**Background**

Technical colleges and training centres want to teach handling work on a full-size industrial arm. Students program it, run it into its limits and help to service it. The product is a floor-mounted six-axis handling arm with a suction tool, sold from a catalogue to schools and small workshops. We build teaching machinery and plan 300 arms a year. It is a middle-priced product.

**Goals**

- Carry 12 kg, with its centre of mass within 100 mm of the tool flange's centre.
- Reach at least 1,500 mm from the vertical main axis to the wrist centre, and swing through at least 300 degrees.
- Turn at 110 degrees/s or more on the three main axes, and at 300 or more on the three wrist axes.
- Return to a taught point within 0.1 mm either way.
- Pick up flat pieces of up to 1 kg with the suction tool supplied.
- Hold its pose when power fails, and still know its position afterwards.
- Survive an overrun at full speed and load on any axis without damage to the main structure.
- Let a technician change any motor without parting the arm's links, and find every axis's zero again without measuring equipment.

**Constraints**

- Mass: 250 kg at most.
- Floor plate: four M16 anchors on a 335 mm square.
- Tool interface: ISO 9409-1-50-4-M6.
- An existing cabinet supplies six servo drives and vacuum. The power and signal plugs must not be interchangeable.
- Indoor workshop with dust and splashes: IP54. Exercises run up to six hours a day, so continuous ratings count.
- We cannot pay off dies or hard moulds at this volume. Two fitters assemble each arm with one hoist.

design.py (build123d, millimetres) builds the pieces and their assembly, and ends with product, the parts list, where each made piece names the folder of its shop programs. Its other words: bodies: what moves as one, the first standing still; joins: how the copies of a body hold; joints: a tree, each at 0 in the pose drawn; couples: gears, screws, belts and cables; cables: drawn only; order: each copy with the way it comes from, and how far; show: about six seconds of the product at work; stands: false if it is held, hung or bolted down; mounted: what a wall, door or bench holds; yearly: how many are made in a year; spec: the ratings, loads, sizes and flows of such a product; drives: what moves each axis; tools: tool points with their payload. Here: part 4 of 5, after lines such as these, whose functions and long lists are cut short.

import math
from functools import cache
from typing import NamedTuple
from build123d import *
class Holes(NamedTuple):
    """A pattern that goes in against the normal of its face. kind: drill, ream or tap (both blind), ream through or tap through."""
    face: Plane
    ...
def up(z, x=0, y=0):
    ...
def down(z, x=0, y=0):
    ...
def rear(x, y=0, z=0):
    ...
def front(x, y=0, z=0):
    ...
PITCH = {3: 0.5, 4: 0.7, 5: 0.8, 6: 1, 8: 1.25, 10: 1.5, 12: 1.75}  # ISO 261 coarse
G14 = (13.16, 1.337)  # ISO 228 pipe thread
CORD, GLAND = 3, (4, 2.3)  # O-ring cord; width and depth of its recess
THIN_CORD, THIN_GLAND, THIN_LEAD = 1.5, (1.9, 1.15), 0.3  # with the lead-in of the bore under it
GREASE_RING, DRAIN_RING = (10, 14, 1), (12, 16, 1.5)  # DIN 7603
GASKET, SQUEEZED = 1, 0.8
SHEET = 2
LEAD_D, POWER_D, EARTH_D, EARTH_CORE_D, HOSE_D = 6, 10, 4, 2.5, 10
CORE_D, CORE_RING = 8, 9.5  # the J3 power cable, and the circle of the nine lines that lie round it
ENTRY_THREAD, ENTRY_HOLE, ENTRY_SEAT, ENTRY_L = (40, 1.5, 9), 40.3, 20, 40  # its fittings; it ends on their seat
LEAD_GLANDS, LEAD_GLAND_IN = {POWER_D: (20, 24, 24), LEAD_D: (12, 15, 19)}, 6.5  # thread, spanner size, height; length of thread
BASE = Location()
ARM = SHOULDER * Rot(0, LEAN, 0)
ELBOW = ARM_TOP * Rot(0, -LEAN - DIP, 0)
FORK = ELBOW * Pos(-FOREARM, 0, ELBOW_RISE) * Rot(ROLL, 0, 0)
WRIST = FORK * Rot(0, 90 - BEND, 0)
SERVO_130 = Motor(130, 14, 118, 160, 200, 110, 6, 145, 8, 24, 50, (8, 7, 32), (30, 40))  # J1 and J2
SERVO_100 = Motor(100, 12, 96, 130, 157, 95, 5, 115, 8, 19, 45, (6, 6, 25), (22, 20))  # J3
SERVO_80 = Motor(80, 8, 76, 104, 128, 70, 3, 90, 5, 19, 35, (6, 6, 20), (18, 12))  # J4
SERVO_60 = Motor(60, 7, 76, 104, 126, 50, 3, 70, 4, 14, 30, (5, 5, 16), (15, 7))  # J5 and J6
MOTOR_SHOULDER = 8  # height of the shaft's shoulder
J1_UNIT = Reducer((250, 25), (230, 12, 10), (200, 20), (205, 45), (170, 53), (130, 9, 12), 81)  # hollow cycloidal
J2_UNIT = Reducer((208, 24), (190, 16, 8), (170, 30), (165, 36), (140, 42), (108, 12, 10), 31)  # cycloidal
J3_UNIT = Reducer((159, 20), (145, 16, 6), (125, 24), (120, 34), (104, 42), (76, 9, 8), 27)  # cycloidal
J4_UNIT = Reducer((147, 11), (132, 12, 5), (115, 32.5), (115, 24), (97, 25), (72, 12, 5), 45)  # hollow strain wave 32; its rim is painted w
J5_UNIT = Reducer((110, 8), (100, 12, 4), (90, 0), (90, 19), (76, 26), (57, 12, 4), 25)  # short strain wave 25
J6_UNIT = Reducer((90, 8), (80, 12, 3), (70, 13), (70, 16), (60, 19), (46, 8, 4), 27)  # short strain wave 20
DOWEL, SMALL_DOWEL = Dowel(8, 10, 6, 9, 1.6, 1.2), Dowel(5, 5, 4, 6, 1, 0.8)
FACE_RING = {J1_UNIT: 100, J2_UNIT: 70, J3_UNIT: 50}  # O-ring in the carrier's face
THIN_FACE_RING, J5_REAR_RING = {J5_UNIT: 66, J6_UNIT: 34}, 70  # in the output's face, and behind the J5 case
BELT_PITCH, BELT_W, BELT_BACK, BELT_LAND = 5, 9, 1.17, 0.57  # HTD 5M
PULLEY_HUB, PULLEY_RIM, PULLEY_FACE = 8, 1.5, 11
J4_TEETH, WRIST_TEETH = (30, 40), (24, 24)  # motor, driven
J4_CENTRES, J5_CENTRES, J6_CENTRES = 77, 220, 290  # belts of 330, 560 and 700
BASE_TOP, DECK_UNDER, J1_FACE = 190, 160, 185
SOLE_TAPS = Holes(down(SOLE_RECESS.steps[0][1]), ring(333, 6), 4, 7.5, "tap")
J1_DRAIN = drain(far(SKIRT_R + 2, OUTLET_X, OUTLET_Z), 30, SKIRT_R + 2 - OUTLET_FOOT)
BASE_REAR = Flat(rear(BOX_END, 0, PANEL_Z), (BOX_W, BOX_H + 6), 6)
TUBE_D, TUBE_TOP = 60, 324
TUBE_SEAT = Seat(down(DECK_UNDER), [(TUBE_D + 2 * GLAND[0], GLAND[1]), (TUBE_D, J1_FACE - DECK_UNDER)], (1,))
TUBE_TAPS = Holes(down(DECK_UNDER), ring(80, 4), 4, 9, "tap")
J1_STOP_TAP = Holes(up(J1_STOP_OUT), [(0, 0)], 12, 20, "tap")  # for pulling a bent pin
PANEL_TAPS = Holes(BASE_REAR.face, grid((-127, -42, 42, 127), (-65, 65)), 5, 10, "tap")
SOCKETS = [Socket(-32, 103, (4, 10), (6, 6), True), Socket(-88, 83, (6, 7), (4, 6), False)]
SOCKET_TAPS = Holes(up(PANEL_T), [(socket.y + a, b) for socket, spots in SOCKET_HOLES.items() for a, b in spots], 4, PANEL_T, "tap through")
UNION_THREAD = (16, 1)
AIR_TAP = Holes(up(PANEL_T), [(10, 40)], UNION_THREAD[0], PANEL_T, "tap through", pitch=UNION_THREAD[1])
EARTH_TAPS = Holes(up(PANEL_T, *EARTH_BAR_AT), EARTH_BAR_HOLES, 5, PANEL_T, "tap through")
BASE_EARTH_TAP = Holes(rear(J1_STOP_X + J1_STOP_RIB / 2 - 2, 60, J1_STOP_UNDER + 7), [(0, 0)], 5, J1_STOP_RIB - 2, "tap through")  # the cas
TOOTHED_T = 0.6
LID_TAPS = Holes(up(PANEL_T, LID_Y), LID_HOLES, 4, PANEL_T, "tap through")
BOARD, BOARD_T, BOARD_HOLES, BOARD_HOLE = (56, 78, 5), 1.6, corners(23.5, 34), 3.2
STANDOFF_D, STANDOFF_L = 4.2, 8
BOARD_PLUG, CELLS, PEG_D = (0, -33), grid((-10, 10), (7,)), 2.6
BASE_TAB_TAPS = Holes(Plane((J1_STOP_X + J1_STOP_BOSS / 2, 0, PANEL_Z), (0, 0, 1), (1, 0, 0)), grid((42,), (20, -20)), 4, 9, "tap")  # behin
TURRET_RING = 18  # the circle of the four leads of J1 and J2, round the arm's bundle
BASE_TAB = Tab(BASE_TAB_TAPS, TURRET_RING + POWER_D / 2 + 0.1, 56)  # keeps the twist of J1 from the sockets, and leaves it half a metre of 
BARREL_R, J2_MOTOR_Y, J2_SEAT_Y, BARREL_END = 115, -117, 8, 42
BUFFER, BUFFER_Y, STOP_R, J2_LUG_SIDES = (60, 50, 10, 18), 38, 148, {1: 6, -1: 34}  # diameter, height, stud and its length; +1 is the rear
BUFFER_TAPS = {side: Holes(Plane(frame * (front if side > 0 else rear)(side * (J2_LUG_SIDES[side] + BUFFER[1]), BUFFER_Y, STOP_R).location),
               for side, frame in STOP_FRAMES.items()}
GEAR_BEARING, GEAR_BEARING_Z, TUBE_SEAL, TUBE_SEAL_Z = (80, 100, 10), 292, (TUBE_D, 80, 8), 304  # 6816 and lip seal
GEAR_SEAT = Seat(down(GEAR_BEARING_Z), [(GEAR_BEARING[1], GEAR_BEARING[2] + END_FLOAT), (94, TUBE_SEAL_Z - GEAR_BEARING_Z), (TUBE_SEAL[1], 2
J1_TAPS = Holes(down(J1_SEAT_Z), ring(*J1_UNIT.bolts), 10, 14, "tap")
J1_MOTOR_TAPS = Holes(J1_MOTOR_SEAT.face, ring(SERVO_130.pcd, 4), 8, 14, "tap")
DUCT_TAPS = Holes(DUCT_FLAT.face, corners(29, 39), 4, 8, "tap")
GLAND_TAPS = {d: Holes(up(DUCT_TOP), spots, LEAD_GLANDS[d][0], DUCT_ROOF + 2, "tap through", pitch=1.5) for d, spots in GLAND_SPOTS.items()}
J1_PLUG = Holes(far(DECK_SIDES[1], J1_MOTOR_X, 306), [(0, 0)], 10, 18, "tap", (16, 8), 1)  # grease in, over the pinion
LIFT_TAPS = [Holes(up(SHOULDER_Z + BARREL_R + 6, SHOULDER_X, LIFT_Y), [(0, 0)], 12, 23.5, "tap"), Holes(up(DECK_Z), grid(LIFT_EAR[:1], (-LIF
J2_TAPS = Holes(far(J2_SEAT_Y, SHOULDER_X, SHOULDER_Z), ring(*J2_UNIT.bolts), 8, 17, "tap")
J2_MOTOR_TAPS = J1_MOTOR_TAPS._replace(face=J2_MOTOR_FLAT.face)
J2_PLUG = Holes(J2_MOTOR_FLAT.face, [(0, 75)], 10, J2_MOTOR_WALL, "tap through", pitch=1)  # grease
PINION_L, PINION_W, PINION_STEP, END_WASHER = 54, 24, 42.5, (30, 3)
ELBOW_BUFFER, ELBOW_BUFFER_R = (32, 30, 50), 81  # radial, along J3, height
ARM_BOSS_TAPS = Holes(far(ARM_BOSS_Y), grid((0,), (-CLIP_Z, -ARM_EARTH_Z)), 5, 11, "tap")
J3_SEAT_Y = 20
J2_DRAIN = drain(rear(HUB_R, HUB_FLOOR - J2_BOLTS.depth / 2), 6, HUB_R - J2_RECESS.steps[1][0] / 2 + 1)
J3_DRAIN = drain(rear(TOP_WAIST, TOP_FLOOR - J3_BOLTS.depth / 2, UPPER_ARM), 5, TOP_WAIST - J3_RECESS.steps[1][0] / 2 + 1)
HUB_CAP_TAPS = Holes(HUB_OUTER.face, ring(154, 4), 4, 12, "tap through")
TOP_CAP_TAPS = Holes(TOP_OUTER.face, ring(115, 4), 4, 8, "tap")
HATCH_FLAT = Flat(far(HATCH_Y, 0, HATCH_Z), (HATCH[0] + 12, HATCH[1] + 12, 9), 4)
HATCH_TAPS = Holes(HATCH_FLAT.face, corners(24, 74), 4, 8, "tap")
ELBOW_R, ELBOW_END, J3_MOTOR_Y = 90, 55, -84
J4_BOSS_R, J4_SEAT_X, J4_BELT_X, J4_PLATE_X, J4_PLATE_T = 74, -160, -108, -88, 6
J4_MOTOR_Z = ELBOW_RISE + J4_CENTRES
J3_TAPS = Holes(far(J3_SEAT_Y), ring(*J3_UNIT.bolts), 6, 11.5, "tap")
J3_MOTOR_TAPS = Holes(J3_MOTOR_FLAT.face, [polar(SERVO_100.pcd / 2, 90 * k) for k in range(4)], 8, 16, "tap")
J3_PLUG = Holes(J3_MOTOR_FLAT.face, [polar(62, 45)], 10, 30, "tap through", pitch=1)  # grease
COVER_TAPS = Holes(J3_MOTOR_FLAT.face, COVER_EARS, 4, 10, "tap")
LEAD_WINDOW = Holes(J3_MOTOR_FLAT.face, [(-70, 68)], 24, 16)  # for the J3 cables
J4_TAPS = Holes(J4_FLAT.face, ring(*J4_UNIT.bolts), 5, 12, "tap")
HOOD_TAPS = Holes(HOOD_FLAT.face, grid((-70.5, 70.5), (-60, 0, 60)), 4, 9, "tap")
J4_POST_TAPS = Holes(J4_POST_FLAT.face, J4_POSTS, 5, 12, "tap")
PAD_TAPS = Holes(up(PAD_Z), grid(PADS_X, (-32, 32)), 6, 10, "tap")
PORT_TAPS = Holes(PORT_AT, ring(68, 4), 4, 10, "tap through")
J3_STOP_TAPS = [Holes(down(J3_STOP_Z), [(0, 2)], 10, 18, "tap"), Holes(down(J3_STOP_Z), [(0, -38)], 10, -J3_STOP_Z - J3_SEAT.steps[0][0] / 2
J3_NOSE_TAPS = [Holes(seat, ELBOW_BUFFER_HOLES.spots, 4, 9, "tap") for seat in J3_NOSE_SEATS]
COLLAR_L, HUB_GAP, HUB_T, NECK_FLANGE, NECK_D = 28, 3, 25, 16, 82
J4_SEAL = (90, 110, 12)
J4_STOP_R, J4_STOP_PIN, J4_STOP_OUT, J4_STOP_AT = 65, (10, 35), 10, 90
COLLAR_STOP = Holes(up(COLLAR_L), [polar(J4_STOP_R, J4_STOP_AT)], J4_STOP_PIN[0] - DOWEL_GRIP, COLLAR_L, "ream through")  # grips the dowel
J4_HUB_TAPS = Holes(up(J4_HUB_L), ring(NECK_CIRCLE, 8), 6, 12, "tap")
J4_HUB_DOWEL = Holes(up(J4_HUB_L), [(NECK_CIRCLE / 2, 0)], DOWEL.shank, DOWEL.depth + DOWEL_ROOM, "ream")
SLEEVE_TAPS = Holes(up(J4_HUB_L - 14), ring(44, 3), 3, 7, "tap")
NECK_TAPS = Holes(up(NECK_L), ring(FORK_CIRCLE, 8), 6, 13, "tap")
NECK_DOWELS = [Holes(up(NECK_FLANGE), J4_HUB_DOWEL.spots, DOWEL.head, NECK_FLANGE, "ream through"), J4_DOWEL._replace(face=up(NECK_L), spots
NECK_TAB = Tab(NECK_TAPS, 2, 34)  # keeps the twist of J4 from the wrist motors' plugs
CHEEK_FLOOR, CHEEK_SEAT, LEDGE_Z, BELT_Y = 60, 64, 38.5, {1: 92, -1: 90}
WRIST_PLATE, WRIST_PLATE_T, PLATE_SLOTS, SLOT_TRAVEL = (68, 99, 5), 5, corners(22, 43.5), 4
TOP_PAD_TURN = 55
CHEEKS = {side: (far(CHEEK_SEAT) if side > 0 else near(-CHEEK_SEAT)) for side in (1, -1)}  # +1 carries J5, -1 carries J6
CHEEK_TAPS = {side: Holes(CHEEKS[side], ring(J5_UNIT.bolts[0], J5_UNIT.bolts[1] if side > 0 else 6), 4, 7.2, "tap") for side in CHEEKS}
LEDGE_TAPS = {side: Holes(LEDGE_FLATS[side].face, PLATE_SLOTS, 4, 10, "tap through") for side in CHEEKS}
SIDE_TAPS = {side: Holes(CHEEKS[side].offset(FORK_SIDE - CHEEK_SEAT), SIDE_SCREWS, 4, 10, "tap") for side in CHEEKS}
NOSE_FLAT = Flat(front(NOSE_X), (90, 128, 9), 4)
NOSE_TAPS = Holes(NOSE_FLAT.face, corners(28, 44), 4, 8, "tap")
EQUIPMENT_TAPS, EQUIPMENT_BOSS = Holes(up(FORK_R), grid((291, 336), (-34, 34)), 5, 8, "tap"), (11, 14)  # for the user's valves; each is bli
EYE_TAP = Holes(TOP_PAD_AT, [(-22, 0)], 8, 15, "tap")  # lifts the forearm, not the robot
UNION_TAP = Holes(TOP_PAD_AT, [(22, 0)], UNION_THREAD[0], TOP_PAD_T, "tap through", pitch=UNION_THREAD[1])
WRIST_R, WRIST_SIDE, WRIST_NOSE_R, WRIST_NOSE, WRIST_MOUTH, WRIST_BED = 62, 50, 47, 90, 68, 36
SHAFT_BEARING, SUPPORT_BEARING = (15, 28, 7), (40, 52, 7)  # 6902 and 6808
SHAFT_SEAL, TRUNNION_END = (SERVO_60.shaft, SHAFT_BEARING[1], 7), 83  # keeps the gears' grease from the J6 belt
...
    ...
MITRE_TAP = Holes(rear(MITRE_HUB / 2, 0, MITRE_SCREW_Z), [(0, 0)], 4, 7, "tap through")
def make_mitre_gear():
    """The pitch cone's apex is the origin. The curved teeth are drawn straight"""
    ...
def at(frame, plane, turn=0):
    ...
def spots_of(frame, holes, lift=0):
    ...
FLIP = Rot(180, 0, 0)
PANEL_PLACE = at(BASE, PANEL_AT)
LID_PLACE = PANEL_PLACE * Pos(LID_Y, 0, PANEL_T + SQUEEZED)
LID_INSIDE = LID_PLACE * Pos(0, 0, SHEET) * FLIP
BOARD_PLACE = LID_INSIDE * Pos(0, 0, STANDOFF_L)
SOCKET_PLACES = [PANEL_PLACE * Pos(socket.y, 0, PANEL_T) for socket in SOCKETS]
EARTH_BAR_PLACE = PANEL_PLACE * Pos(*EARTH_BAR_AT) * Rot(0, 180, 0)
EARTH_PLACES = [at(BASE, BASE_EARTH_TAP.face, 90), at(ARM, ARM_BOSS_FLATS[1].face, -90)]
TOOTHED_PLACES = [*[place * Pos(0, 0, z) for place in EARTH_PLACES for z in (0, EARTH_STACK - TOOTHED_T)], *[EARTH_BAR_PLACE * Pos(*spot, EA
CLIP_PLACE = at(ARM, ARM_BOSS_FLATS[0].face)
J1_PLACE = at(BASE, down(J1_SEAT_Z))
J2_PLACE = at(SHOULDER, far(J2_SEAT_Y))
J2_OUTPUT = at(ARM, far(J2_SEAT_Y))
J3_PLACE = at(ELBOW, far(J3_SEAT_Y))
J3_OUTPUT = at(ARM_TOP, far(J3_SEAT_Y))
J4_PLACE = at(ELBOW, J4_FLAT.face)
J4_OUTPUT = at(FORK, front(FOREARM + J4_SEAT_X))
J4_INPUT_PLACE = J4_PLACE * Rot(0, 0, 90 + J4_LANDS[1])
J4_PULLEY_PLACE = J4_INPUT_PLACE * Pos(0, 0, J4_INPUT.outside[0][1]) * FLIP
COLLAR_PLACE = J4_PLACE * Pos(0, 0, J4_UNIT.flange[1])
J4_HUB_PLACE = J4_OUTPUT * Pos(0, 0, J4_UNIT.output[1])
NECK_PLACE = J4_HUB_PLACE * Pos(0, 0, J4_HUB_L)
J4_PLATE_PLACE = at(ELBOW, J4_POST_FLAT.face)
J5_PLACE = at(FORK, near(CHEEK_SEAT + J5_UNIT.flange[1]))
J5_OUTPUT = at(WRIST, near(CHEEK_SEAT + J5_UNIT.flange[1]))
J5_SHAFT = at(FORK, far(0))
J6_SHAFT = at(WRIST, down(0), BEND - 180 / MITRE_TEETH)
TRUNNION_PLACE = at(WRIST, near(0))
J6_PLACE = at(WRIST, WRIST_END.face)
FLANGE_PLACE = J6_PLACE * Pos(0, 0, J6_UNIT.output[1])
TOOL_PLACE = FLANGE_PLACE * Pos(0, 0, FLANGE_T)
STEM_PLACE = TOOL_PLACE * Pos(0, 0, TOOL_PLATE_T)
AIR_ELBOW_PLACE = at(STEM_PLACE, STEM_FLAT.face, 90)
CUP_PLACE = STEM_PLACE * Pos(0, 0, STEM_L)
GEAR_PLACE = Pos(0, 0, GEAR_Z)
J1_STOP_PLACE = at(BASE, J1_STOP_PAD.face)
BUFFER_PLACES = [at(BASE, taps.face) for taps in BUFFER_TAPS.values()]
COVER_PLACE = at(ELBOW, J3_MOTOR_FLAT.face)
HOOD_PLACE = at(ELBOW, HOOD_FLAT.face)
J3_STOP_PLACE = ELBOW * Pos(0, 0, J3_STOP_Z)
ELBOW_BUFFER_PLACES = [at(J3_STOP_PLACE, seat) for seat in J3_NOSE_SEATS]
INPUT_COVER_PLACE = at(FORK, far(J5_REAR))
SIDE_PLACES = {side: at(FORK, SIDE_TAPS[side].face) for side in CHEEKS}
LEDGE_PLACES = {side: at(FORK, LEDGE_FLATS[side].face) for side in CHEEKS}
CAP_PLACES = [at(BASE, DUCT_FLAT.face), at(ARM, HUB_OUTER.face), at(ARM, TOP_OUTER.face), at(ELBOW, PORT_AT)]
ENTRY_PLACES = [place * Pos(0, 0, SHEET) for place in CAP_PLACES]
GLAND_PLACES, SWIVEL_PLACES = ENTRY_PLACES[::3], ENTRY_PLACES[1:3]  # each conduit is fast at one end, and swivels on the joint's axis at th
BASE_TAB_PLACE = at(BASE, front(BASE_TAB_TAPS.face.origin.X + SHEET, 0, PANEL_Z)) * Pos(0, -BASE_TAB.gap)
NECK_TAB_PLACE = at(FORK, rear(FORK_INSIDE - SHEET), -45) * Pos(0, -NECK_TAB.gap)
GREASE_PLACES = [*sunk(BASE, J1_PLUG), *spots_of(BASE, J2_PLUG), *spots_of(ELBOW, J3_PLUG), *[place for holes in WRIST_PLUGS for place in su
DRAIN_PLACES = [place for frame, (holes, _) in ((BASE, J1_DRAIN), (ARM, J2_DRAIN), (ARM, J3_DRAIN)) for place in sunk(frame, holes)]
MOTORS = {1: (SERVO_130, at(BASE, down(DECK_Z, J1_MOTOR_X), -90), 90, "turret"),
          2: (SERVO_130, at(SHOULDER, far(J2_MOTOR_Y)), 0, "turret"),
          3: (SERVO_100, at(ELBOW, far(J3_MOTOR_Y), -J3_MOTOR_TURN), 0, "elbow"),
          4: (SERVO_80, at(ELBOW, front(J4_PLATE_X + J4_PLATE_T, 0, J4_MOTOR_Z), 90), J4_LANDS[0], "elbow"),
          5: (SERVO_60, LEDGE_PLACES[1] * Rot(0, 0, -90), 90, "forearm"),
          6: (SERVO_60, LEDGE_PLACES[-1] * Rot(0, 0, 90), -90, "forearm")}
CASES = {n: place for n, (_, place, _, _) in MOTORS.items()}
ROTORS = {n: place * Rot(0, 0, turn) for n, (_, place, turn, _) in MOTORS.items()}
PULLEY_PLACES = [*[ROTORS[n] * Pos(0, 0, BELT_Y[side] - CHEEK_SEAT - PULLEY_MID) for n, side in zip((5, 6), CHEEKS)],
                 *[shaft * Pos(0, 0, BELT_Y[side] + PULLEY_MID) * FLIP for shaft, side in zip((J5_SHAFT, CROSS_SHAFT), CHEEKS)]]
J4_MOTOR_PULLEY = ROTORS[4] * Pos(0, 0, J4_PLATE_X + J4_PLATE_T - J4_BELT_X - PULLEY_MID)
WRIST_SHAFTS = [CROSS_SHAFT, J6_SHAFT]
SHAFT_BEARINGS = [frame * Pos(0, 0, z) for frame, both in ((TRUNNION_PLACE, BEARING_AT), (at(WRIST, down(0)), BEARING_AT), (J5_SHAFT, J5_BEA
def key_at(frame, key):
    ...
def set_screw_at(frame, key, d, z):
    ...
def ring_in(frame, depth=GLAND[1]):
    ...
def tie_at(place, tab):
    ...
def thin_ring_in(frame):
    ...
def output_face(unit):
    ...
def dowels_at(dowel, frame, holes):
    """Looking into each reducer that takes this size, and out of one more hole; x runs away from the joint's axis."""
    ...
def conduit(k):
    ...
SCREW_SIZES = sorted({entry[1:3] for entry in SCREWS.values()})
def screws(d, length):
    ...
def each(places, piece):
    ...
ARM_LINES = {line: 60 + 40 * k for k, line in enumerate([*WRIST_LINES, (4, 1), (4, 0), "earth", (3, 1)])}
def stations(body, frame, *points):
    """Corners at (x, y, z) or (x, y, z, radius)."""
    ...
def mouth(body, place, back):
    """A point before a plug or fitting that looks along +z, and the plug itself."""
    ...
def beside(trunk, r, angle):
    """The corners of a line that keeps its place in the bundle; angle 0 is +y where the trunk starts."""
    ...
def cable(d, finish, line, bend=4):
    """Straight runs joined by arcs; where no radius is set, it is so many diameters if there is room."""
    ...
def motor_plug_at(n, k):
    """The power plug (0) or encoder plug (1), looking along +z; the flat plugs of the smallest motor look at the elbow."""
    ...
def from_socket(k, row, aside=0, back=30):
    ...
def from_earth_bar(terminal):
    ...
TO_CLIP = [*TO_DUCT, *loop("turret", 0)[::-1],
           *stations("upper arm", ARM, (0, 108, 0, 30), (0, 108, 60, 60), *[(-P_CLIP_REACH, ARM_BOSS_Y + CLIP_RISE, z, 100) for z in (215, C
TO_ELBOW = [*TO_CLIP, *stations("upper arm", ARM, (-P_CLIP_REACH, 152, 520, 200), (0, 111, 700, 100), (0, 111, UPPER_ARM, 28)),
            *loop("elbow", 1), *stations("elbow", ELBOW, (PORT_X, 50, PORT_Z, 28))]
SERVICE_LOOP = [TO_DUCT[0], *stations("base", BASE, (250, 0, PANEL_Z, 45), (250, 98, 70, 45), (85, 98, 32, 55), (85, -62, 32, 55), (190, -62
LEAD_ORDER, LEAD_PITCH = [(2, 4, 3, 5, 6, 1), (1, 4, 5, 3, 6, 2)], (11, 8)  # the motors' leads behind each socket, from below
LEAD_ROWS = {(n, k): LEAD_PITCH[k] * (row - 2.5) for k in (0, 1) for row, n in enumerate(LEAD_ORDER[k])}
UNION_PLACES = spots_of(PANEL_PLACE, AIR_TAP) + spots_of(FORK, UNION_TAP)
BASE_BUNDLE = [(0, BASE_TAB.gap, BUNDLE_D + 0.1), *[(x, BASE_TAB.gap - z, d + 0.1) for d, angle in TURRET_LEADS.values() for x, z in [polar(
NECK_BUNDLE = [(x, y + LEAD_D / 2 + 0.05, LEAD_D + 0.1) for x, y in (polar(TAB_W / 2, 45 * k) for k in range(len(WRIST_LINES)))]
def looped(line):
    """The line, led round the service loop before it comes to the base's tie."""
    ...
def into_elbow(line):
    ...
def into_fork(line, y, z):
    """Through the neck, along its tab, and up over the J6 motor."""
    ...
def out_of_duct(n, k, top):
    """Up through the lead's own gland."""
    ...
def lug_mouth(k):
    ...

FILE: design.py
def harness():
    power, signal, air, earth = "black rubber", "dark grey rubber", "#1d4f9c plastic", "#9bb81c plastic"
    window_x, window_z = LEAD_WINDOW.spots[0]
    plug_x = [(ELBOW.inverse() * motor_plug_at(4, k)).position.X for k in (0, 1)]
    ways = {
        (1, 0): (POWER_D, [*out_of_duct(1, 0, 465), *stations("turret", BASE, (TURRET_RING, 152, 465)), *mouth("turret", motor_plug_at(1, 0), 47)]),
        (1, 1): (LEAD_D, [*out_of_duct(1, 1, 445), *stations("turret", BASE, (36, 135, 506)), *mouth("turret", motor_plug_at(1, 1), 30)]),
        (2, 0): (POWER_D, [*out_of_duct(2, 0, 475), *mouth("turret", motor_plug_at(2, 0), 50)]),
        (2, 1): (LEAD_D, [*out_of_duct(2, 1, 450), *stations("turret", BASE, (14, -240, 450)), *mouth("turret", motor_plug_at(2, 1), 40)]),
        (3, 0): (CORE_D, [*beside(TO_ELBOW, 0, 0), *stations("elbow", ELBOW, (-62, -5, 100), (window_x + 3, -50, window_z - 3)), *mouth("elbow", motor_plug_at(3, 0), 25)]),
        (3, 1): (LEAD_D, [*into_elbow((3, 1)), *stations("elbow", ELBOW, (-74, 5, 104), (window_x - 3, -45, window_z + 4)), *mouth("elbow", motor_plug_at(3, 1), 32)]),
        **{(4, k): (LEAD_D, [*into_elbow((4, k)), *stations("elbow", ELBOW, (plug_x[k], 46, 148)), *mouth("elbow", motor_plug_at(4, k), 22)]) for k in (0, 1)},
        (5, 0): (LEAD_D, [*into_fork((5, 0), -12, 38), *mouth("forearm", motor_plug_at(5, 0), 20)]),
        (5, 1): (LEAD_D, [*into_fork((5, 1), -26, 36), *mouth("forearm", motor_plug_at(5, 1), 20)]),
        (6, 0): (LEAD_D, [*into_fork((6, 0), 18, 34), *mouth("forearm", motor_plug_at(6, 0), 18)]),
        (6, 1): (LEAD_D, [*into_fork((6, 1), 34, 30), *mouth("forearm", motor_plug_at(6, 1), 10)]),
    }
    battery_plug = BOARD_PLACE * Pos(*BOARD_PLUG, BOARD_T + 8)
    air_bow = stations("forearm", FORK, (305, -12, 46), (205, -12, 46), (205, 33, 44))  # lets the tube's end out through the union's hole
    return [
        *[cable(d, (power, signal)[k], from_socket(k, LEAD_ROWS[n, k]) + looped(way)) for (n, k), (d, way) in ways.items()],
        cable(LEAD_D, air, [*mouth("base", UNION_PLACES[0] * Pos(0, 0, -6) * FLIP, 35)[::-1], *stations("base", BASE, (235, -72, 118)), *looped(into_fork("air", 26, 42)),
                            *air_bow, *mouth("forearm", UNION_PLACES[1] * Pos(0, 0, -12) * FLIP, 21)]),
        *[cable(1.8, finish, [*mouth("base", battery_plug * Pos(1.25 * side, 0), 90)[::-1],
                              *stations("base", BASE, *[(x, y, 131 + 1.25 * side) for x, y in ((212, 42), (288, 42), (288, SOCKETS[1].y + 1.5 * side))]), *from_socket(1, 27, 1.5 * side, 19)[::-1]])
          for side, finish in ((-1, "red plastic"), (1, "black plastic"))],  # their slack lets the lid out to change the cells
        cable(EARTH_D, earth, from_earth_bar(0) + from_socket(0, -37, 8, 16)[::-1]),
        cable(EARTH_D, earth, [*from_earth_bar(1), *stations("base", BASE, (270, 0, 38), (225, -30, 42)), *beside(SERVICE_LOOP, TURRET_RING, 0)[:2:-1], *lug_mouth(0)]),
        cable(EARTH_D, earth, [*from_earth_bar(2), *stations("base", BASE, (270, 0, 44), (225, -30, 48)), *looped(beside(TO_CLIP, CORE_RING, ARM_LINES["earth"])), *lug_mouth(1)]),
        *[cable(EARTH_CORE_D, earth, from_earth_bar(terminal) + from_socket(0, LEAD_ROWS[n, 0])[1:] + looped(way), 4 * d / EARTH_CORE_D)
          for terminal, n in enumerate(LEAD_ORDER[0], 4) for d, way in [ways[n, 0]]],  # each earth core enters its motor cable's sheath behind the socket, and runs inside it to the motor
        # The hose is 860 long; with J5 at its end and J6 at half a turn it needs 760. Its slack bows out past the near cheek
        cable(HOSE_D, air, [*mouth("forearm", UNION_PLACES[1] * Pos(0, 0, 19), 55)[::-1], *stations("forearm", FORK, (110, -40, 160), (-15, -100, 155), (-105, -120, 60)),
                            *stations("wrist", FORK, (-95, -105, -40)), *mouth("flange", at(AIR_ELBOW_PLACE, rear(ELBOW_REACH - 1, 0, ELBOW_HEIGHT)), 45)], 14),
    ]


if __name__ == "__main__":
    assembly = Compound(children=[
        BASE * make_base(),  # Base-1
        at(BASE, SOLE_TAPS.face) * make_sole_plate(),  # Sole plate-1
        at(BASE, BASE_REAR.face) * Pos(0, 0, (SQUEEZED - GASKET) / 2) * make_panel_gasket(),  # Panel gasket-1
        PANEL_PLACE * make_connector_plate(),  # Connector plate-1
        SOCKET_PLACES[0] * make_socket(SOCKETS[0]),  # Power socket-1
        SOCKET_PLACES[1] * make_socket(SOCKETS[1]),  # Encoder socket-1
        *each(UNION_PLACES, make_union()),  # Air union
        EARTH_BAR_PLACE * make_earth_bar(),  # Earth bar-1
        *each(TOOTHED_PLACES, make_toothed_washer()),  # Toothed washer
        *each([place * Pos(0, 0, TOOTHED_T) for place in EARTH_PLACES], make_earth_lug()),  # Earth lug
        *each([place * Pos(0, 0, 1.6) for place in EARTH_PLACES], make_washer(5, 10, 1)),  # Plain washer
        LID_PLACE * Pos(0, 0, -(SQUEEZED + GASKET) / 2) * make_lid_gasket(),  # Lid gasket-1
        LID_PLACE * make_battery_lid(),  # Battery lid-1
        *each([LID_INSIDE * Pos(*spot) for spot in BOARD_HOLES], make_standoff()),  # Standoff
        BOARD_PLACE * make_battery_board(),  # Battery board-1
        Pos(0, 0, DECK_UNDER) * make_cable_tube(),  # Cable tube-1
        ring_in(at(BASE, TUBE_SEAT.face)) * make_o_ring(TUBE_D),  # O-ring 60-1
        BASE_TAB_PLACE * make_base_tab(),  # Base tab-1
        tie_at(BASE_TAB_PLACE, BASE_TAB) * make_tie(BASE_BUNDLE),  # Base tie-1
        J1_STOP_PLACE * make_j1_stop(),  # J1 stop-1
        J1_STOP_PLACE * make_stop_sleeve(),  # J1 stop sleeve-1

        BASE * make_turret(),  # Turret-1
        J1_PLACE * make_reducer_case(J1_UNIT),  # J1 reducer case-1
        J1_PLACE * make_reducer_output(J1_UNIT),  # J1 reducer carrier-1
        GEAR_PLACE * make_sun(),  # J1 reducer input-1
        ring_in(J1_PLACE) * make_o_ring(J1_UNIT.rear[0]),  # O-ring 200-1
        ring_in(output_face(J1_UNIT)) * make_o_ring(FACE_RING[J1_UNIT]),  # O-ring 100-1
        GEAR_PLACE * make_centre_gear(),  # Centre gear-1
        Pos(0, 0, GEAR_BEARING_Z) * make_inner_ring(GEAR_BEARING),  # Gear bearing inner ring-1
        Pos(0, 0, GEAR_BEARING_Z) * make_outer_ring(GEAR_BEARING),  # Gear bearing outer ring-1
        at(BASE, down(GEAR_BEARING_Z + GEAR_SEAT.steps[2][1])) * make_lip_seal(TUBE_SEAL),  # Tube seal-1
        *each([CASES[1], CASES[2]], make_motor_stator(SERVO_130)),  # Servo 130 stator
        *each([CASES[1], CASES[2]], make_motor_brake(SERVO_130)),  # Servo 130 brake
        *each([CASES[1], CASES[2]], make_motor_encoder(SERVO_130)),  # Servo 130 encoder
        *each([ROTORS[1], ROTORS[2]], make_motor_rotor(SERVO_130)),  # Servo 130 rotor
        *each([key_at(ROTORS[n], motor_key_at(SERVO_130)) for n in (1, 2)], make_key(SERVO_130.key)),  # Key 8x32
        *each([ring_in(CASES[n] * FLIP) for n in (1, 2)], make_o_ring(SERVO_130.pilot)),  # O-ring 110
        ROTORS[1] * Pos(0, 0, MOTOR_SHOULDER) * make_pinion(),  # Pinion-1
        ROTORS[1] * Pos(0, 0, MOTOR_SHOULDER + PINION_STEP) * make_end_washer(),  # End washer-1
        *each(BUFFER_PLACES, make_buffer(BUFFER)),  # Buffer
        *each(spots_of(BASE, GLAND_TAPS[POWER_D]), make_lead_gland(POWER_D)),  # Power gland
        *each(spots_of(BASE, GLAND_TAPS[LEAD_D]), make_lead_gland(LEAD_D)),  # Encoder gland
        CAP_PLACES[0] * make_duct_cover(),  # Duct cover-1
        *each(GLAND_PLACES, make_conduit_gland()),  # Cable gland
        *each(SWIVEL_PLACES, make_swivel_body()),  # Swivel body
        *each(SWIVEL_PLACES, make_swivel_socket()),  # Swivel socket
        *each(ENTRY_PLACES, make_gland_nut()),  # Gland nut
        conduit(0),  # Shoulder conduit-1
        conduit(1),  # Elbow conduit-1
        *each(GREASE_PLACES, make_washer(*GREASE_RING)),  # Grease ring
        *each([place * Pos(0, 0, GREASE_RING[2]) for place in GREASE_PLACES], make_screw_plug(10, 14, 8, 5)),  # Grease plug
        J2_PLACE * make_reducer_case(J2_UNIT),  # J2 reducer case-1
        J2_OUTPUT * make_reducer_output(J2_UNIT),  # J2 reducer carrier-1
        ROTORS[2] * make_input_gear(SERVO_130, J2_UNIT, J2_SEAT_Y - J2_MOTOR_Y + 20),  # J2 reducer input gear-1
        ring_in(J2_PLACE) * make_o_ring(J2_UNIT.rear[0]),  # O-ring 170-1
        ring_in(output_face(J2_UNIT)) * make_o_ring(FACE_RING[J2_UNIT]),  # O-ring 70-1

        ARM * make_upper_arm(),  # Upper arm-1
        *each(dowels_at(DOWEL, J4_HUB_PLACE, J4_HUB_DOWEL), make_diamond_pin(DOWEL)),  # Dowel 8
        *each(DRAIN_PLACES, make_washer(*DRAIN_RING)),  # Drain ring
        *each([place * Pos(0, 0, DRAIN_RING[2]) for place in DRAIN_PLACES], make_screw_plug(12, 17, 12, 6)),  # Drain plug
        CLIP_PLACE * make_p_clip(),  # Cable clip-1
        CAP_PLACES[1] * make_shoulder_cap(),  # Shoulder cap-1
        CAP_PLACES[2] * make_elbow_cap(),  # Elbow cap-1
        at(ARM, HATCH_FLAT.face) * make_arm_hatch(),  # Arm hatch-1

        ELBOW * make_elbow_housing(),  # Elbow housing-1
        J3_PLACE * make_reducer_case(J3_UNIT),  # J3 reducer case-1
        J3_OUTPUT * make_reducer_output(J3_UNIT),  # J3 reducer carrier-1
        ROTORS[3] * make_input_gear(SERVO_100, J3_UNIT, J3_SEAT_Y - J3_MOTOR_Y + 20),  # J3 reducer input gear-1
        ring_in(J3_PLACE) * make_o_ring(J3_UNIT.rear[0]),  # O-ring 125-1
        ring_in(output_face(J3_UNIT)) * make_o_ring(FACE_RING[J3_UNIT]),  # O-ring 50-1
        thin_ring_in(COVER_PLACE) * make_o_ring(SERVO_100.pilot, THIN_CORD),  # O-ring 95-1
        CASES[3] * make_motor_stator(SERVO_100),  # Servo 100 stator-1
        CASES[3] * make_motor_brake(SERVO_100),  # Servo 100 brake-1
        CASES[3] * make_motor_encoder(SERVO_100),  # Servo 100 encoder-1
        ROTORS[3] * make_motor_rotor(SERVO_100),  # Servo 100 rotor-1
        key_at(ROTORS[3], motor_key_at(SERVO_100)) * make_key(SERVO_100.key),  # Key 6x25-1
        COVER_PLACE * Pos(0, 0, (SQUEEZED - GASKET) / 2) * make_cover_gasket(),  # Motor cover gasket-1
        COVER_PLACE * Pos(0, 0, SQUEEZED) * make_motor_cover(),  # Motor cover-1
        HOOD_PLACE * Pos(0, 0, (SQUEEZED - GASKET) / 2) * make_rear_gasket(),  # Rear gasket-1
        HOOD_PLACE * Pos(0, 0, SQUEEZED) * make_rear_cover(),  # Rear cover-1
        CAP_PLACES[3] * make_port_cap(),  # Port cap-1
        J3_STOP_PLACE * make_j3_stop(),  # J3 stop-1
        *each(ELBOW_BUFFER_PLACES, make_block_buffer()),  # Elbow buffer
        J4_PLACE * make_reducer_case(J4_UNIT),  # J4 reducer case-1
        J4_OUTPUT * make_reducer_output(J4_UNIT),  # J4 reducer output-1
        J4_INPUT_PLACE * make_j4_input(),  # J4 reducer input-1
        J4_PULLEY_PLACE * make_j4_pulley(),  # J4 pulley-1
        J4_PLATE_PLACE * make_j4_plate(),  # J4 motor plate-1
        CASES[4] * make_motor_stator(SERVO_80),  # Servo 80 stator-1
        CASES[4] * make_motor_brake(SERVO_80),  # Servo 80 brake-1
        CASES[4] * make_motor_encoder(SERVO_80),  # Servo 80 encoder-1
        ROTORS[4] * make_motor_rotor(SERVO_80),  # Servo 80 rotor-1
        key_at(ROTORS[4], motor_key_at(SERVO_80)) * make_key(SERVO_80.key),  # Key 6x20-1
        J4_MOTOR_PULLEY * make_pulley(J4_TEETH[0], SERVO_80),  # Pulley 30-1
        at(ELBOW, front(J4_BELT_X + BELT_W / 2, 0, J4_MOTOR_Z), 90) * make_belt(J4_TEETH, J4_CENTRES),  # J4 belt-1
        COLLAR_PLACE * make_collar(),  # Collar-1
        COLLAR_PLACE * Pos(0, 0, COLLAR_L) * FLIP * make_lip_seal(J4_SEAL),  # Collar seal-1
        spots_of(COLLAR_PLACE, COLLAR_STOP, J4_STOP_OUT - J4_STOP_PIN[1])[0] * make_dowel(*J4_STOP_PIN),  # J4 stop-1

        J4_HUB_PLACE * make_j4_hub(),  # J4 hub-1
        J4_HUB_PLACE * make_seal_sleeve(),  # Seal sleeve-1
        *each(dowels_at(SMALL_DOWEL, NECK_PLACE, NECK_DOWELS[1]), make_diamond_pin(SMALL_DOWEL)),  # Dowel 5
        at(J4_HUB_PLACE, SLEEVE_TAPS.face) * make_sleeve(),  # Cable sleeve-1
        NECK_PLACE * make_neck(),  # Neck-1
        FORK * make_forearm(),  # Forearm-1
        NECK_TAB_PLACE * make_neck_tab(),  # Neck tab-1
        tie_at(NECK_TAB_PLACE, NECK_TAB) * make_tie(NECK_BUNDLE),  # Neck tie-1
        at(FORK, NOSE_FLAT.face) * make_fork_plate(),  # Fork plate-1
        spots_of(FORK, EYE_TAP)[0] * Rot(0, 0, -TOP_PAD_TURN) * make_eye_bolt(),  # Eye bolt-1
        *each([place * Pos(0, 0, (SQUEEZED - GASKET) / 2) for place in SIDE_PLACES.values()], make_side_gasket()),  # Side gasket
        *each([place * Pos(0, 0, SQUEEZED) for place in SIDE_PLACES.values()], make_side_cover()),  # Side cover
        *each(LEDGE_PLACES.values(), make_wrist_plate()),  # Wrist motor plate
        *each([CASES[5], CASES[6]], make_motor_stator(SERVO_60)),  # Servo 60 stator
        *each([CASES[5], CASES[6]], make_motor_brake(SERVO_60)),  # Servo 60 brake
        *each([CASES[5], CASES[6]], make_motor_encoder(SERVO_60)),  # Servo 60 encoder
        *each([ROTORS[5], ROTORS[6]], make_motor_rotor(SERVO_60)),  # Servo 60 rotor
        *each([key_at(ROTORS[n], motor_key_at(SERVO_60)) for n in (5, 6)] + [key_at(J5_SHAFT, J5_KEY)] + [key_at(shaft, SHAFT_KEYS[1]) for shaft in WRIST_SHAFTS], make_key(SERVO_60.key)),  # Key 5x16
        *each(PULLEY_PLACES[:2], make_pulley(WRIST_TEETH[0], SERVO_60)),  # Pulley 24
        *each(PULLEY_PLACES[2:], make_pulley(WRIST_TEETH[1], SERVO_60, flanged=False)),  # Plain pulley 24
        *each([set_screw_at(place, motor.key, motor.shaft, PULLEY_HUB / 2) for place, motor in zip((*PULLEY_PLACES, J4_MOTOR_PULLEY), [SERVO_60] * 4 + [SERVO_80])], make_set_screw(5, SET_SCREW_L)),  # Set screw M5
        LEDGE_PLACES[1] * Pos(0, 0, BELT_Y[1] - CHEEK_SEAT - BELT_W / 2) * Rot(0, 0, 180) * make_belt(WRIST_TEETH, J5_CENTRES),  # J5 belt-1
        LEDGE_PLACES[-1] * Pos(0, 0, BELT_Y[-1] - CHEEK_SEAT - BELT_W / 2) * Rot(0, 0, 180) * make_belt(WRIST_TEETH, J6_CENTRES),  # J6 belt-1
        J5_PLACE * make_reducer_case(J5_UNIT),  # J5 reducer case-1
        J5_OUTPUT * make_reducer_output(J5_UNIT),  # J5 reducer output-1
        J5_SHAFT * make_j5_input(),  # J5 reducer input-1
        INPUT_COVER_PLACE * make_input_cover(),  # Input cover-1

        INPUT_COVER_PLACE * Pos(0, 0, J5_SEAL_TOP) * FLIP * make_lip_seal(J5_SEAL),  # Input seal-1
        *each([thin_ring_in(INPUT_COVER_PLACE), thin_ring_in(J6_PLACE)], make_o_ring(J6_UNIT.rear[0], THIN_CORD)),  # Thin O-ring 70
        thin_ring_in(output_face(J5_UNIT)) * make_o_ring(THIN_FACE_RING[J5_UNIT], THIN_CORD),  # O-ring 66-1
        at(FORK, CHEEKS[-1]) * make_bearing_cap(),  # Bearing cap-1
        at(FORK, CHEEKS[-1]) * make_outer_ring(SUPPORT_BEARING),  # Support bearing outer ring-1
        at(FORK, CHEEKS[-1]) * make_inner_ring(SUPPORT_BEARING),  # Support bearing inner ring-1

        WRIST * make_wrist_body(),  # Wrist body-1
        TRUNNION_PLACE * make_trunnion(),  # Trunnion-1
        thin_ring_in(at(WRIST, WRIST_BORE.face)) * make_o_ring(WRIST_MOUTH, THIN_CORD),  # O-ring 68-1
        TRUNNION_PLACE * Pos(0, 0, TRUNNION_END) * FLIP * make_lip_seal(SHAFT_SEAL),  # Shaft seal-1
        *each(WRIST_SHAFTS, make_wrist_shaft()),  # Wrist shaft
        *each(SHAFT_BEARINGS, make_inner_ring(SHAFT_BEARING)),  # Shaft bearing inner ring
        *each(SHAFT_BEARINGS, make_outer_ring(SHAFT_BEARING)),  # Shaft bearing outer ring
        *each([place * Pos(0, 0, SHAFT_BEARING[2] + 0.05) for place in SHAFT_BEARINGS[1:4:2]], make_circlip()),  # Circlip
        *each(WRIST_SHAFTS, make_mitre_gear()),  # Mitre gear
        *each([key_at(shaft, SHAFT_KEYS[0]) for shaft in WRIST_SHAFTS], make_key(SHAFT_KEYS[0][0])),  # Key 4x12
        *each([set_screw_at(shaft, *SHAFT_KEYS[0][:2], MITRE_SCREW_Z) for shaft in WRIST_SHAFTS], make_set_screw(4, SET_SCREW_L)),  # Set screw M4
        J6_PLACE * make_reducer_case(J6_UNIT),  # J6 reducer case-1
        J6_PLACE * make_reducer_output(J6_UNIT),  # J6 reducer output-1
        J6_SHAFT * make_j6_input(),  # J6 reducer input-1
        J6_SHAFT * make_j6_spacer(),  # J6 spacer-1
        J6_SHAFT * Pos(0, 0, J6_INPUT_AT[1]) * make_j6_washer(),  # J6 washer-1
        thin_ring_in(output_face(J6_UNIT)) * make_o_ring(THIN_FACE_RING[J6_UNIT], THIN_CORD),  # O-ring 34-1

        FLANGE_PLACE * make_tool_flange(),  # Tool flange-1
        *each(spots_of(FLANGE_PLACE, FLANGE_PIN, -6), make_dowel(6, 14)),  # Dowel 6
        TOOL_PLACE * make_tool_plate(),  # Tool plate-1
        STEM_PLACE * make_stem(),  # Stem-1
        AIR_ELBOW_PLACE * make_air_elbow(),  # Air elbow-1
        CUP_PLACE * make_cup_fitting(),  # Cup fitting-1
        CUP_PLACE * Pos(0, 0, CUP_NIPPLE) * make_cup(),  # Suction cup-1

        *screws(3, 6),  # Screw M3x6
        *screws(3, 10),  # Screw M3x10
        *screws(3, 16),  # Screw M3x16
        *screws(4, 8),  # Screw M4x8
        *screws(4, 12),  # Screw M4x12
        *screws(4, 16),  # Screw M4x16
        *screws(4, 20),  # Screw M4x20
        *screws(4, 25),  # Screw M4x25
        *screws(5, 10),  # Screw M5x10
        *screws(5, 12),  # Screw M5x12
        *screws(5, 14),  # Screw M5x14
        *screws(5, 16),  # Screw M5x16
        *screws(5, 35),  # Screw M5x35
        *screws(5, 40),  # Screw M5x40
        *screws(6, 20),  # Screw M6x20
        *screws(6, 25),  # Screw M6x25
        *screws(6, 30),  # Screw M6x30
        *screws(8, 20),  # Screw M8x20
        *screws(8, 25),  # Screw M8x25
        *screws(8, 35),  # Screw M8x35
        *screws(10, 25),  # Screw M10x25
        *screws(10, 35),  # Screw M10x35
        *screws(10, 40),  # Screw M10x40
        *screws(12, 25),  # Screw M12x25
        *screws(12, 45),  # Screw M12x45
    ])


# ================================================================ the product

RED, ORANGE, BLACK, ZINC, STEEL = "#b3201a paint", "#e2541b paint", "black paint", "zinc steel", "steel"
# The castings of elbow housing, forearm and wrist body are heat treated to T6 before any cut; the covers stay as cast.
IRON, CAST_ALUMINIUM, ALUMINIUM, SHEET_STEEL, GASKET_RUBBER = "ductile iron", "aluminium A356", "aluminium 6061-T6", "steel DC01", "rubber NBR"
GEAR_STEEL, BAR_STEEL, MILD_STEEL, TOUGH_STEEL = "case-hardening steel 16MnCr5", "steel C45", "mild steel S235", "structural steel S355"
PIN_STEEL = "alloy steel 42CrMo4"


def threads(*patterns):
    """The tapped holes of a piece, in its own coordinates."""
    def point(holes, spot, depth):
        return [round(v, 3) for v in holes.face.from_local_coords((*spot, -depth))]

    return [{"male": False, "d": holes.d, "pitch": pitch_of(holes), "from": point(holes, spot, holes.sink[1] if holes.sink else 0), "to": point(holes, spot, holes.depth)} for holes in patterns for spot in holes.spots]


def male(d, pitch, length):
    return [{"male": True, "d": d, "pitch": pitch, "from": [0, 0, 0], "to": [0, 0, -length]}]


def made(material, finish, *taps):
    return {"material": material, "finish": finish, "threads": threads(*taps)}


def bought(name, material, finish, grams, taps=()):
    return {"bought": name, "material": material, "finish": finish, "grams": grams, "threads": list(taps)}


MADE = {
    "Base": made(IRON, RED, SOLE_TAPS, TUBE_TAPS, PANEL_TAPS, BASE_TAB_TAPS, BASE_EARTH_TAP, J1_DRAIN[0]),
    "Sole plate": made(SHEET_STEEL, ZINC),
    "Panel gasket": made(GASKET_RUBBER, "black rubber"),
    "Connector plate": made(MILD_STEEL, ZINC, SOCKET_TAPS, LID_TAPS, AIR_TAP, EARTH_TAPS),
    "Battery lid": made(SHEET_STEEL, ZINC),
    "Lid gasket": made(GASKET_RUBBER, "black rubber"),
    "Battery board": made("FR4", "green plastic"),
    "Cable tube": made(BAR_STEEL, "blackened steel"),
    "Base tab": made(SHEET_STEEL, ZINC),
    "J1 stop": made(TOUGH_STEEL, "blackened steel", J1_STOP_TAP),
    "Turret": made(IRON, RED, J1_TAPS, J1_MOTOR_TAPS, J1_PLUG, J2_TAPS, J2_MOTOR_TAPS, J2_PLUG, DUCT_TAPS, *GLAND_TAPS.values(), *BUFFER_TAPS.values(), *LIFT_TAPS),
    "Centre gear": made(GEAR_STEEL, "phosphated steel"),
    "Pinion": made(GEAR_STEEL, "phosphated steel"),
    "End washer": made(SHEET_STEEL, ZINC),
    "Duct cover": made(SHEET_STEEL, RED),
    "Upper arm": made(IRON, RED, J2_DRAIN[0], J3_DRAIN[0], HUB_CAP_TAPS, TOP_CAP_TAPS, HATCH_TAPS, ARM_BOSS_TAPS),
    "Shoulder cap": made(SHEET_STEEL, RED),
    "Elbow cap": made(SHEET_STEEL, RED),
    "Arm hatch": made(SHEET_STEEL, RED),
    "Elbow housing": made(CAST_ALUMINIUM, RED, J3_TAPS, PORT_TAPS, J3_MOTOR_TAPS, J3_PLUG, COVER_TAPS, J4_TAPS, HOOD_TAPS, J4_POST_TAPS, PAD_TAPS, *J3_STOP_TAPS),
    "Motor cover": made(CAST_ALUMINIUM, RED),
    "Motor cover gasket": made(GASKET_RUBBER, "black rubber"),
    "Rear cover": made(CAST_ALUMINIUM, RED),
    "Rear gasket": made(GASKET_RUBBER, "black rubber"),
    "Port cap": made(SHEET_STEEL, RED),
    "J3 stop": made(BAR_STEEL, "blackened steel", *J3_NOSE_TAPS),
    "J4 pulley": made(ALUMINIUM, "aluminium"),
    "J4 motor plate": made(MILD_STEEL, ZINC, motor_taps(SERVO_80, J4_PLATE_T)),
    "Collar": made(ALUMINIUM, RED),
    "J4 hub": made(ALUMINIUM, RED, J4_HUB_TAPS, SLEEVE_TAPS),
    "Seal sleeve": made(GEAR_STEEL, STEEL),
    "Cable sleeve": made("acetal (POM)", "white plastic"),
    "Neck": made(ALUMINIUM, RED, NECK_TAPS),
    "Forearm": made(CAST_ALUMINIUM, RED, *CHEEK_TAPS.values(), *LEDGE_TAPS.values(), *SIDE_TAPS.values(), NOSE_TAPS, EYE_TAP, UNION_TAP, EQUIPMENT_TAPS),
    "Neck tab": made(SHEET_STEEL, ZINC),
    "Fork plate": made(SHEET_STEEL, RED),
    "Side cover": made(CAST_ALUMINIUM, RED),
    "Side gasket": made(GASKET_RUBBER, "black rubber"),
    "Wrist motor plate": made(MILD_STEEL, ZINC, motor_taps(SERVO_60, WRIST_PLATE_T)),
    "Bearing cap": made(ALUMINIUM, "aluminium"),
    "Input cover": made(ALUMINIUM, "aluminium"),
    "Wrist body": made(CAST_ALUMINIUM, RED, TRUNNION_TAPS, J6_TAPS, *WRIST_PLUGS),
    "Trunnion": made(BAR_STEEL, "blackened steel"),
    "Wrist shaft": made(BAR_STEEL, STEEL, SHAFT_TAP),
    "J6 spacer": made(BAR_STEEL, STEEL),
    "J6 washer": made(SHEET_STEEL, ZINC),
    "Tool flange": made(BAR_STEEL, "blackened steel", FLANGE_TAPS),
    "Tool plate": made(ALUMINIUM, "black anodised aluminium"),
    "Stem": made(ALUMINIUM, ORANGE, STEM_TAP, CUP_TAP, STEM_PORT),
    "Dowel 8": made(PIN_STEEL, STEEL),
    "Dowel 5": made(PIN_STEEL, STEEL),
}

# name, and grams of stator, brake, encoder and rotor
FITTED = "with shaft seal, 24 V holding brake, absolute encoder and thermal protector"
SERVOS = {SERVO_130: (f"AC servo motor 130 frame, 2 kW, 9.55 N m, 2000 rpm (3000 at most), {FITTED}", (5200, 1700, 400, 2200)),
          SERVO_100: (f"AC servo motor 100 frame, 1.5 kW, 4.77 N m, 3000 rpm (5000 at most), {FITTED}", (2700, 900, 250, 1150)),
          SERVO_80: (f"AC servo motor 80 frame, 750 W, 2.39 N m, 3000 rpm (5000 at most), {FITTED}", (1700, 650, 150, 700)),
          SERVO_60: (f"AC servo motor 60 frame, 400 W, 1.27 N m, 3000 rpm (5000 at most), {FITTED}", (900, 380, 100, 370))}
SERVO_PARTS = ("stator", "brake", "encoder", "rotor")
# name, unit, the names and grams of its three parts, and the taps of its input
REDUCERS = {1: ("hollow cycloidal reducer 100C, 36.75 to 1, 980 N m, with main bearing", J1_UNIT, {"case": 8700, "carrier": 8800, "input": 900}, [SUN_TAPS]),
            2: ("cycloidal reducer 100N, 121 to 1, 1000 N m, with main bearing and input gear", J2_UNIT, {"case": 5900, "carrier": 7200, "input gear": 780}, []),
            3: ("cycloidal reducer 42N, 126 to 1, 412 N m, with main bearing and input gear", J3_UNIT, {"case": 2800, "carrier": 3400, "input gear": 570}, []),
            4: ("strain wave reducer, hollow unit 32, 50 to 1, 76 N m, with crossed roller bearing", J4_UNIT, {"case": 2000, "output": 2100, "input": 280}, [J4_INPUT_TAPS]),
            5: ("strain wave reducer, short unit 25, 80 to 1, 63 N m, with crossed roller bearing", J5_UNIT, {"case": 550, "output": 650, "input": 150}, []),
            6: ("strain wave reducer, short unit 20, 50 to 1, 25 N m, with crossed roller bearing", J6_UNIT, {"case": 450, "output": 430, "input": 80}, [])}
BEARINGS = {"Gear bearing": ("deep groove ball bearing 6816, 80 x 100 x 10", 50, 100), "Support bearing": ("deep groove ball bearing 6808-2RS, 40 x 52 x 7", 11, 22),
            "Shaft bearing": ("deep groove ball bearing 6902-2RS, 15 x 28 x 7", 5, 11)}
CUP = "flat NBR suction cup, 40 mm, on a G1/4 nipple 30 long, 42 N at 0.6 bar"
SWIVEL = "swivel fitting M40 x 1.5 for NW29 conduit, ball bearing, turns all round, IP65"
CONDUIT = "corrugated conduit NW29, 34.5 x 29, PA12, for robots, bend radius 55"
POLYURETHANE = "polyurethane rubber, 90 Shore A"
THIN_RINGS = (SERVO_100.pilot, WRIST_MOUTH, *THIN_FACE_RING.values())

BOUGHT = {
    **{f"Servo {motor.frame} {part}": bought(name, STEEL if part == "rotor" else "aluminium", STEEL if part == "rotor" else BLACK, weight,
                                             threads(Holes(up(motor.reach), [(0, 0)], d, 2.5 * d)) if part == "rotor" and (d := motor_end_thread(motor)) else [])
       for motor, (name, grams) in SERVOS.items() for part, weight in zip(SERVO_PARTS, grams)},
    **{f"J{n} reducer {part}": bought(name, STEEL, (RED if n == 4 else "blackened steel") if part == "case" else STEEL, weight, taps)
       for n, (name, unit, parts, inputs) in REDUCERS.items() for (part, weight), taps in zip(parts.items(), ([], threads(output_taps(unit)), threads(*inputs)))},
    **{f"{name} {part} ring": bought(sold, "bearing steel", STEEL, weight) for name, (sold, *grams) in BEARINGS.items() for part, weight in zip(("inner", "outer"), grams)},
    **{f"Screw M{d}x{length}": {"bought": f"ISO4762 M{d}x{length}", "finish": "blackened steel"} for d, length in SCREW_SIZES},
    **{f"Set screw M{d}": {"bought": f"ISO4026 M{d}x{SET_SCREW_L}"} for d in (4, 5)},
    **{f"O-ring {d}": {"bought": f"ORING {d}x{THIN_CORD if d in THIN_RINGS else CORD}", "material": "rubber NBR"}
       for d in (TUBE_D, SERVO_130.pilot, *FACE_RING.values(), *[unit.rear[0] for unit in FACE_RING], *THIN_RINGS)},
    "Thin O-ring 70": {"bought": f"ORING {J6_UNIT.rear[0]}x{THIN_CORD}", "material": "rubber NBR"},
    **{f"Key {w}x{length}": bought(f"parallel key DIN 6885 A {w} x {h} x {length}", BAR_STEEL, STEEL, round(w * h * length * 0.0075, 1)) for w, h, length in (*[motor.key for motor in SERVOS], SHAFT_KEYS[0][0])},
    "J4 stop": {"bought": "ISO2338 {}x{}".format(*J4_STOP_PIN)},
    "Dowel 6": {"bought": "ISO2338 6x14"},
    "Standoff": {"bought": f"STANDOFF M3x{STANDOFF_L}"},
    "Power socket": bought("heavy-duty connector, size 16B bulkhead housing, male insert, 40 poles and earth, 500 V 16 A", "aluminium", "grey paint", 210),
    "Encoder socket": bought("heavy-duty connector, size 10B bulkhead housing, female insert, 42 poles, shielded, 250 V 10 A", "aluminium", "grey paint", 170),
    "Earth bar": bought("brass earth terminal bar 10 x 10 x 86, ten screw terminals for 0.5 to 6 mm2", "brass", "brass", 62),
    "Toothed washer": bought("toothed lock washer DIN 6797 A 5.3", "spring steel", ZINC, 0.2),
    "Plain washer": {"bought": "ISO7089 M5"},
    "Earth lug": bought("ring terminal M5, 4 mm2", "copper", "tin", 2),
    "Air union": bought("push-in bulkhead union M16 x 1, 10 mm to 6 mm tube", "brass", "nickel", 45, male(*UNION_THREAD, 14)),
    "Air elbow": bought("push-in elbow G1/4, 10 mm tube, swivelling, 10 bar", "PBT", "black plastic", 24, male(*G14, 7)),
    "Cup fitting": bought(CUP, "brass", "nickel", 34, male(*G14, 9.5)),
    "Suction cup": bought(CUP, "rubber NBR", "black rubber", 5),
    "Tube seal": bought("radial shaft seal 60 x 80 x 8", "rubber NBR", "black rubber", 25),
    "Collar seal": bought("radial shaft seal 90 x 110 x 12", "rubber NBR", "black rubber", 52),
    "Shaft seal": bought("radial shaft seal 14 x 28 x 7", "rubber NBR", "black rubber", 5),
    "Input seal": bought("radial shaft seal 14 x 24 x 5", "rubber NBR", "black rubber", 3),
    "Cable gland": bought("brass cable gland M40 x 1.5 for NW29 conduit, with a split insert that grips ten lines, IP66", "brass", "nickel", 190, male(*ENTRY_THREAD)),
    "Swivel body": bought(SWIVEL, "aluminium", "black anodised aluminium", 45, male(*ENTRY_THREAD)),
    "Swivel socket": bought(SWIVEL, "aluminium", "black anodised aluminium", 45),
    "Gland nut": bought("brass lock nut M40 x 1.5", "brass", "nickel", 19, threads(Holes(up(-SHEET), [(0, 0)], ENTRY_THREAD[0], 5, pitch=ENTRY_THREAD[1]))),
    "Shoulder conduit": bought(f"{CONDUIT}, 375 long", "PA12", "black plastic", 55),
    "Elbow conduit": bought(f"{CONDUIT}, 390 long", "PA12", "black plastic", 55),
    "Power gland": bought("brass cable gland M20 x 1.5, cable 7 to 13 mm, IP68", "brass", "nickel", 40, male(LEAD_GLANDS[POWER_D][0], 1.5, LEAD_GLAND_IN)),
    "Encoder gland": bought("brass cable gland M12 x 1.5, cable 3 to 6.5 mm, IP68", "brass", "nickel", 14, male(LEAD_GLANDS[LEAD_D][0], 1.5, LEAD_GLAND_IN)),
    "Cable clip": bought("rubber-lined steel fixing clamp DIN 3016-1, for a bundle of 25, band 12 wide, M5", STEEL, ZINC, 12),
    **{f"{name} tie": bought("cable tie 4.8 x 200, nylon, 220 N", "PA66", "black plastic", 1.5) | {"flexible": True} for name in ("Base", "Neck")},
    "Grease ring": bought("flat sealing ring DIN 7603 10 x 14 x 1, copper, for M10", "copper", "copper", 0.6),
    "Drain ring": bought("flat sealing ring DIN 7603 12 x 16 x 1.5, copper, for M12", "copper", "copper", 1.1),
    "Grease plug": bought("screw plug DIN 908 M10 x 1", STEEL, ZINC, 7, male(10, 1, 8)),
    "Drain plug": bought("screw plug DIN 908 M12 x 1.5", STEEL, ZINC, 14, male(12, 1.5, 12)),
    "Buffer": bought("polyurethane stop buffer {} x {}, on a steel plate with stud M{} x {}".format(*BUFFER), POLYURETHANE, "#9c2018 plastic", 230, male(BUFFER[2], PITCH[BUFFER[2]], BUFFER[3])),
    "Elbow buffer": bought("polyurethane block buffer {} x {} x {}, with two counterbored holes for M4".format(*ELBOW_BUFFER), POLYURETHANE, "black rubber", 52),
    "J1 stop sleeve": bought("polyurethane tube 29 x 42, 70 long", POLYURETHANE, "black rubber", 58),
    "Eye bolt": bought("eye bolt DIN 580 M8", STEEL, ZINC, 55, male(8, 1.25, 13)),
    "Circlip": bought("internal circlip DIN 472 28 x 1.2", "spring steel", "blackened steel", 1.8) | {"flexible": True},
    "Pulley 30": bought("timing pulley HTD 5M, 30 teeth, 9 mm belt, bore 19, keyway", "aluminium", "aluminium", 68, threads(pulley_tap(SERVO_80))),
    "Pulley 24": bought("timing pulley HTD 5M, 24 teeth, 9 mm belt, bore 14, keyway", "aluminium", "aluminium", 46, threads(pulley_tap(SERVO_60))),
    "Plain pulley 24": bought("timing pulley HTD 5M without flanges, 24 teeth, 9 mm belt, bore 14, keyway", "aluminium", "aluminium", 40, threads(pulley_tap(SERVO_60))),
    **{f"J{n} belt": bought(f"timing belt HTD {length}-5M-9", "rubber CR", "black rubber", round(length / 28)) for n, length in ((4, 330), (5, 560), (6, 700))},
    "Mitre gear": bought("Zerol mitre gear, module 2, 20 teeth, hardened and ground, bore 12, keyway", BAR_STEEL, "blackened steel", 85, threads(MITRE_TAP)),
}
PIECES = {name: {"folder": name.lower().replace(" ", "_"), **entry} for name, entry in MADE.items()} | BOUGHT


def copies(name, *numbers):
    return [f"{name}-{k}" for k in numbers]


def servo(n):
    """The copies of one motor: stator, brake, encoder, rotor."""
    return [f"Servo {MOTORS[n][0].frame} {part}-{2 if n in (2, 6) else 1}" for part in SERVO_PARTS]


def reducer(n):
    """The copies of one reducer: case, output, input."""
    return [f"J{n} reducer {part}-1" for part in REDUCERS[n][2]]


def rings(name, k=1):
    return [f"{name} inner ring-{k}", f"{name} outer ring-{k}"]


def one(*names):
    return [f"{name}-1" for name in names]


def earth_stack(k):
    return [f"Toothed washer-{2 * k - 1}", f"Earth lug-{k}", f"Plain washer-{k}", f"Toothed washer-{2 * k}"]


BODIES = {
    "base": one("Base"),
    "turret": [*one("Turret", "O-ring 200", "Gear bearing outer ring", "Tube seal", "O-ring 170", "Duct cover", "Cable gland", "Gland nut", "Shoulder conduit", "Swivel socket"), reducer(1)[0], reducer(2)[0],
               *servo(1)[:3], *servo(2)[:3], *[copy for name in ("O-ring 110", "Grease ring", "Grease plug", "Buffer", "Power gland", "Encoder gland") for copy in copies(name, 1, 2)]],
    "J1 centre gear": [*one("Centre gear", "Gear bearing inner ring"), reducer(1)[2]],
    "J1 rotor": [servo(1)[3], *one("Key 8x32", "Pinion", "End washer")],
    "J2 rotor": [servo(2)[3], "Key 8x32-2", reducer(2)[2]],
    "upper arm": [*one("Upper arm", "O-ring 70", "O-ring 50", "Shoulder cap", "Elbow cap", "Arm hatch", "Cable clip"), reducer(2)[1], reducer(3)[1], *earth_stack(2),
                  *copies("Swivel body", 1, 2), *[copy for name in ("Dowel 8", "Drain ring", "Drain plug", "Gland nut") for copy in copies(name, 2, 3)]],
    "elbow": [*one("Elbow housing", "O-ring 125", "O-ring 95", "Motor cover gasket", "Motor cover", "Rear gasket", "Rear cover", "Port cap", "J3 stop", "J4 motor plate", "J4 belt", "Collar", "Collar seal",
                   "J4 stop", "Elbow conduit"),
              reducer(3)[0], reducer(4)[0], *servo(3)[:3], *servo(4)[:3], *copies("Elbow buffer", 1, 2), "Cable gland-2", "Gland nut-4", "Swivel socket-2", "Grease ring-3", "Grease plug-3"],
    "J3 rotor": [servo(3)[3], "Key 6x25-1", reducer(3)[2]],
    "J4 rotor": [servo(4)[3], "Key 6x20-1", "Pulley 30-1", "Set screw M5-5"],
    "J4 input": [reducer(4)[2], "J4 pulley-1"],
    "forearm": [*one("Forearm", "J4 hub", "Seal sleeve", "Cable sleeve", "Neck", "Neck tab", "Neck tie", "Fork plate", "Eye bolt", "J5 belt", "J6 belt", "Bearing cap", "Support bearing outer ring",
                     "Input cover", "Input seal", "Thin O-ring 70"), reducer(4)[1], reducer(5)[0], "Dowel 8-4", *copies("Dowel 5", 1, 4), "Shaft bearing outer ring-6",
                *servo(5)[:3], *servo(6)[:3], *copies("Side gasket", 1, 2), *copies("Side cover", 1, 2), *copies("Wrist motor plate", 1, 2), "Air union-2"],
    "J5 rotor": [servo(5)[3], "Key 5x16-1", "Pulley 24-1", "Set screw M5-1"],
    "J6 rotor": [servo(6)[3], "Key 5x16-2", "Pulley 24-2", "Set screw M5-2"],
    "J5 input": [reducer(5)[2], *copies("Shaft bearing inner ring", 5, 6), "Key 5x16-3", "Plain pulley 24-1", "Set screw M5-3"],
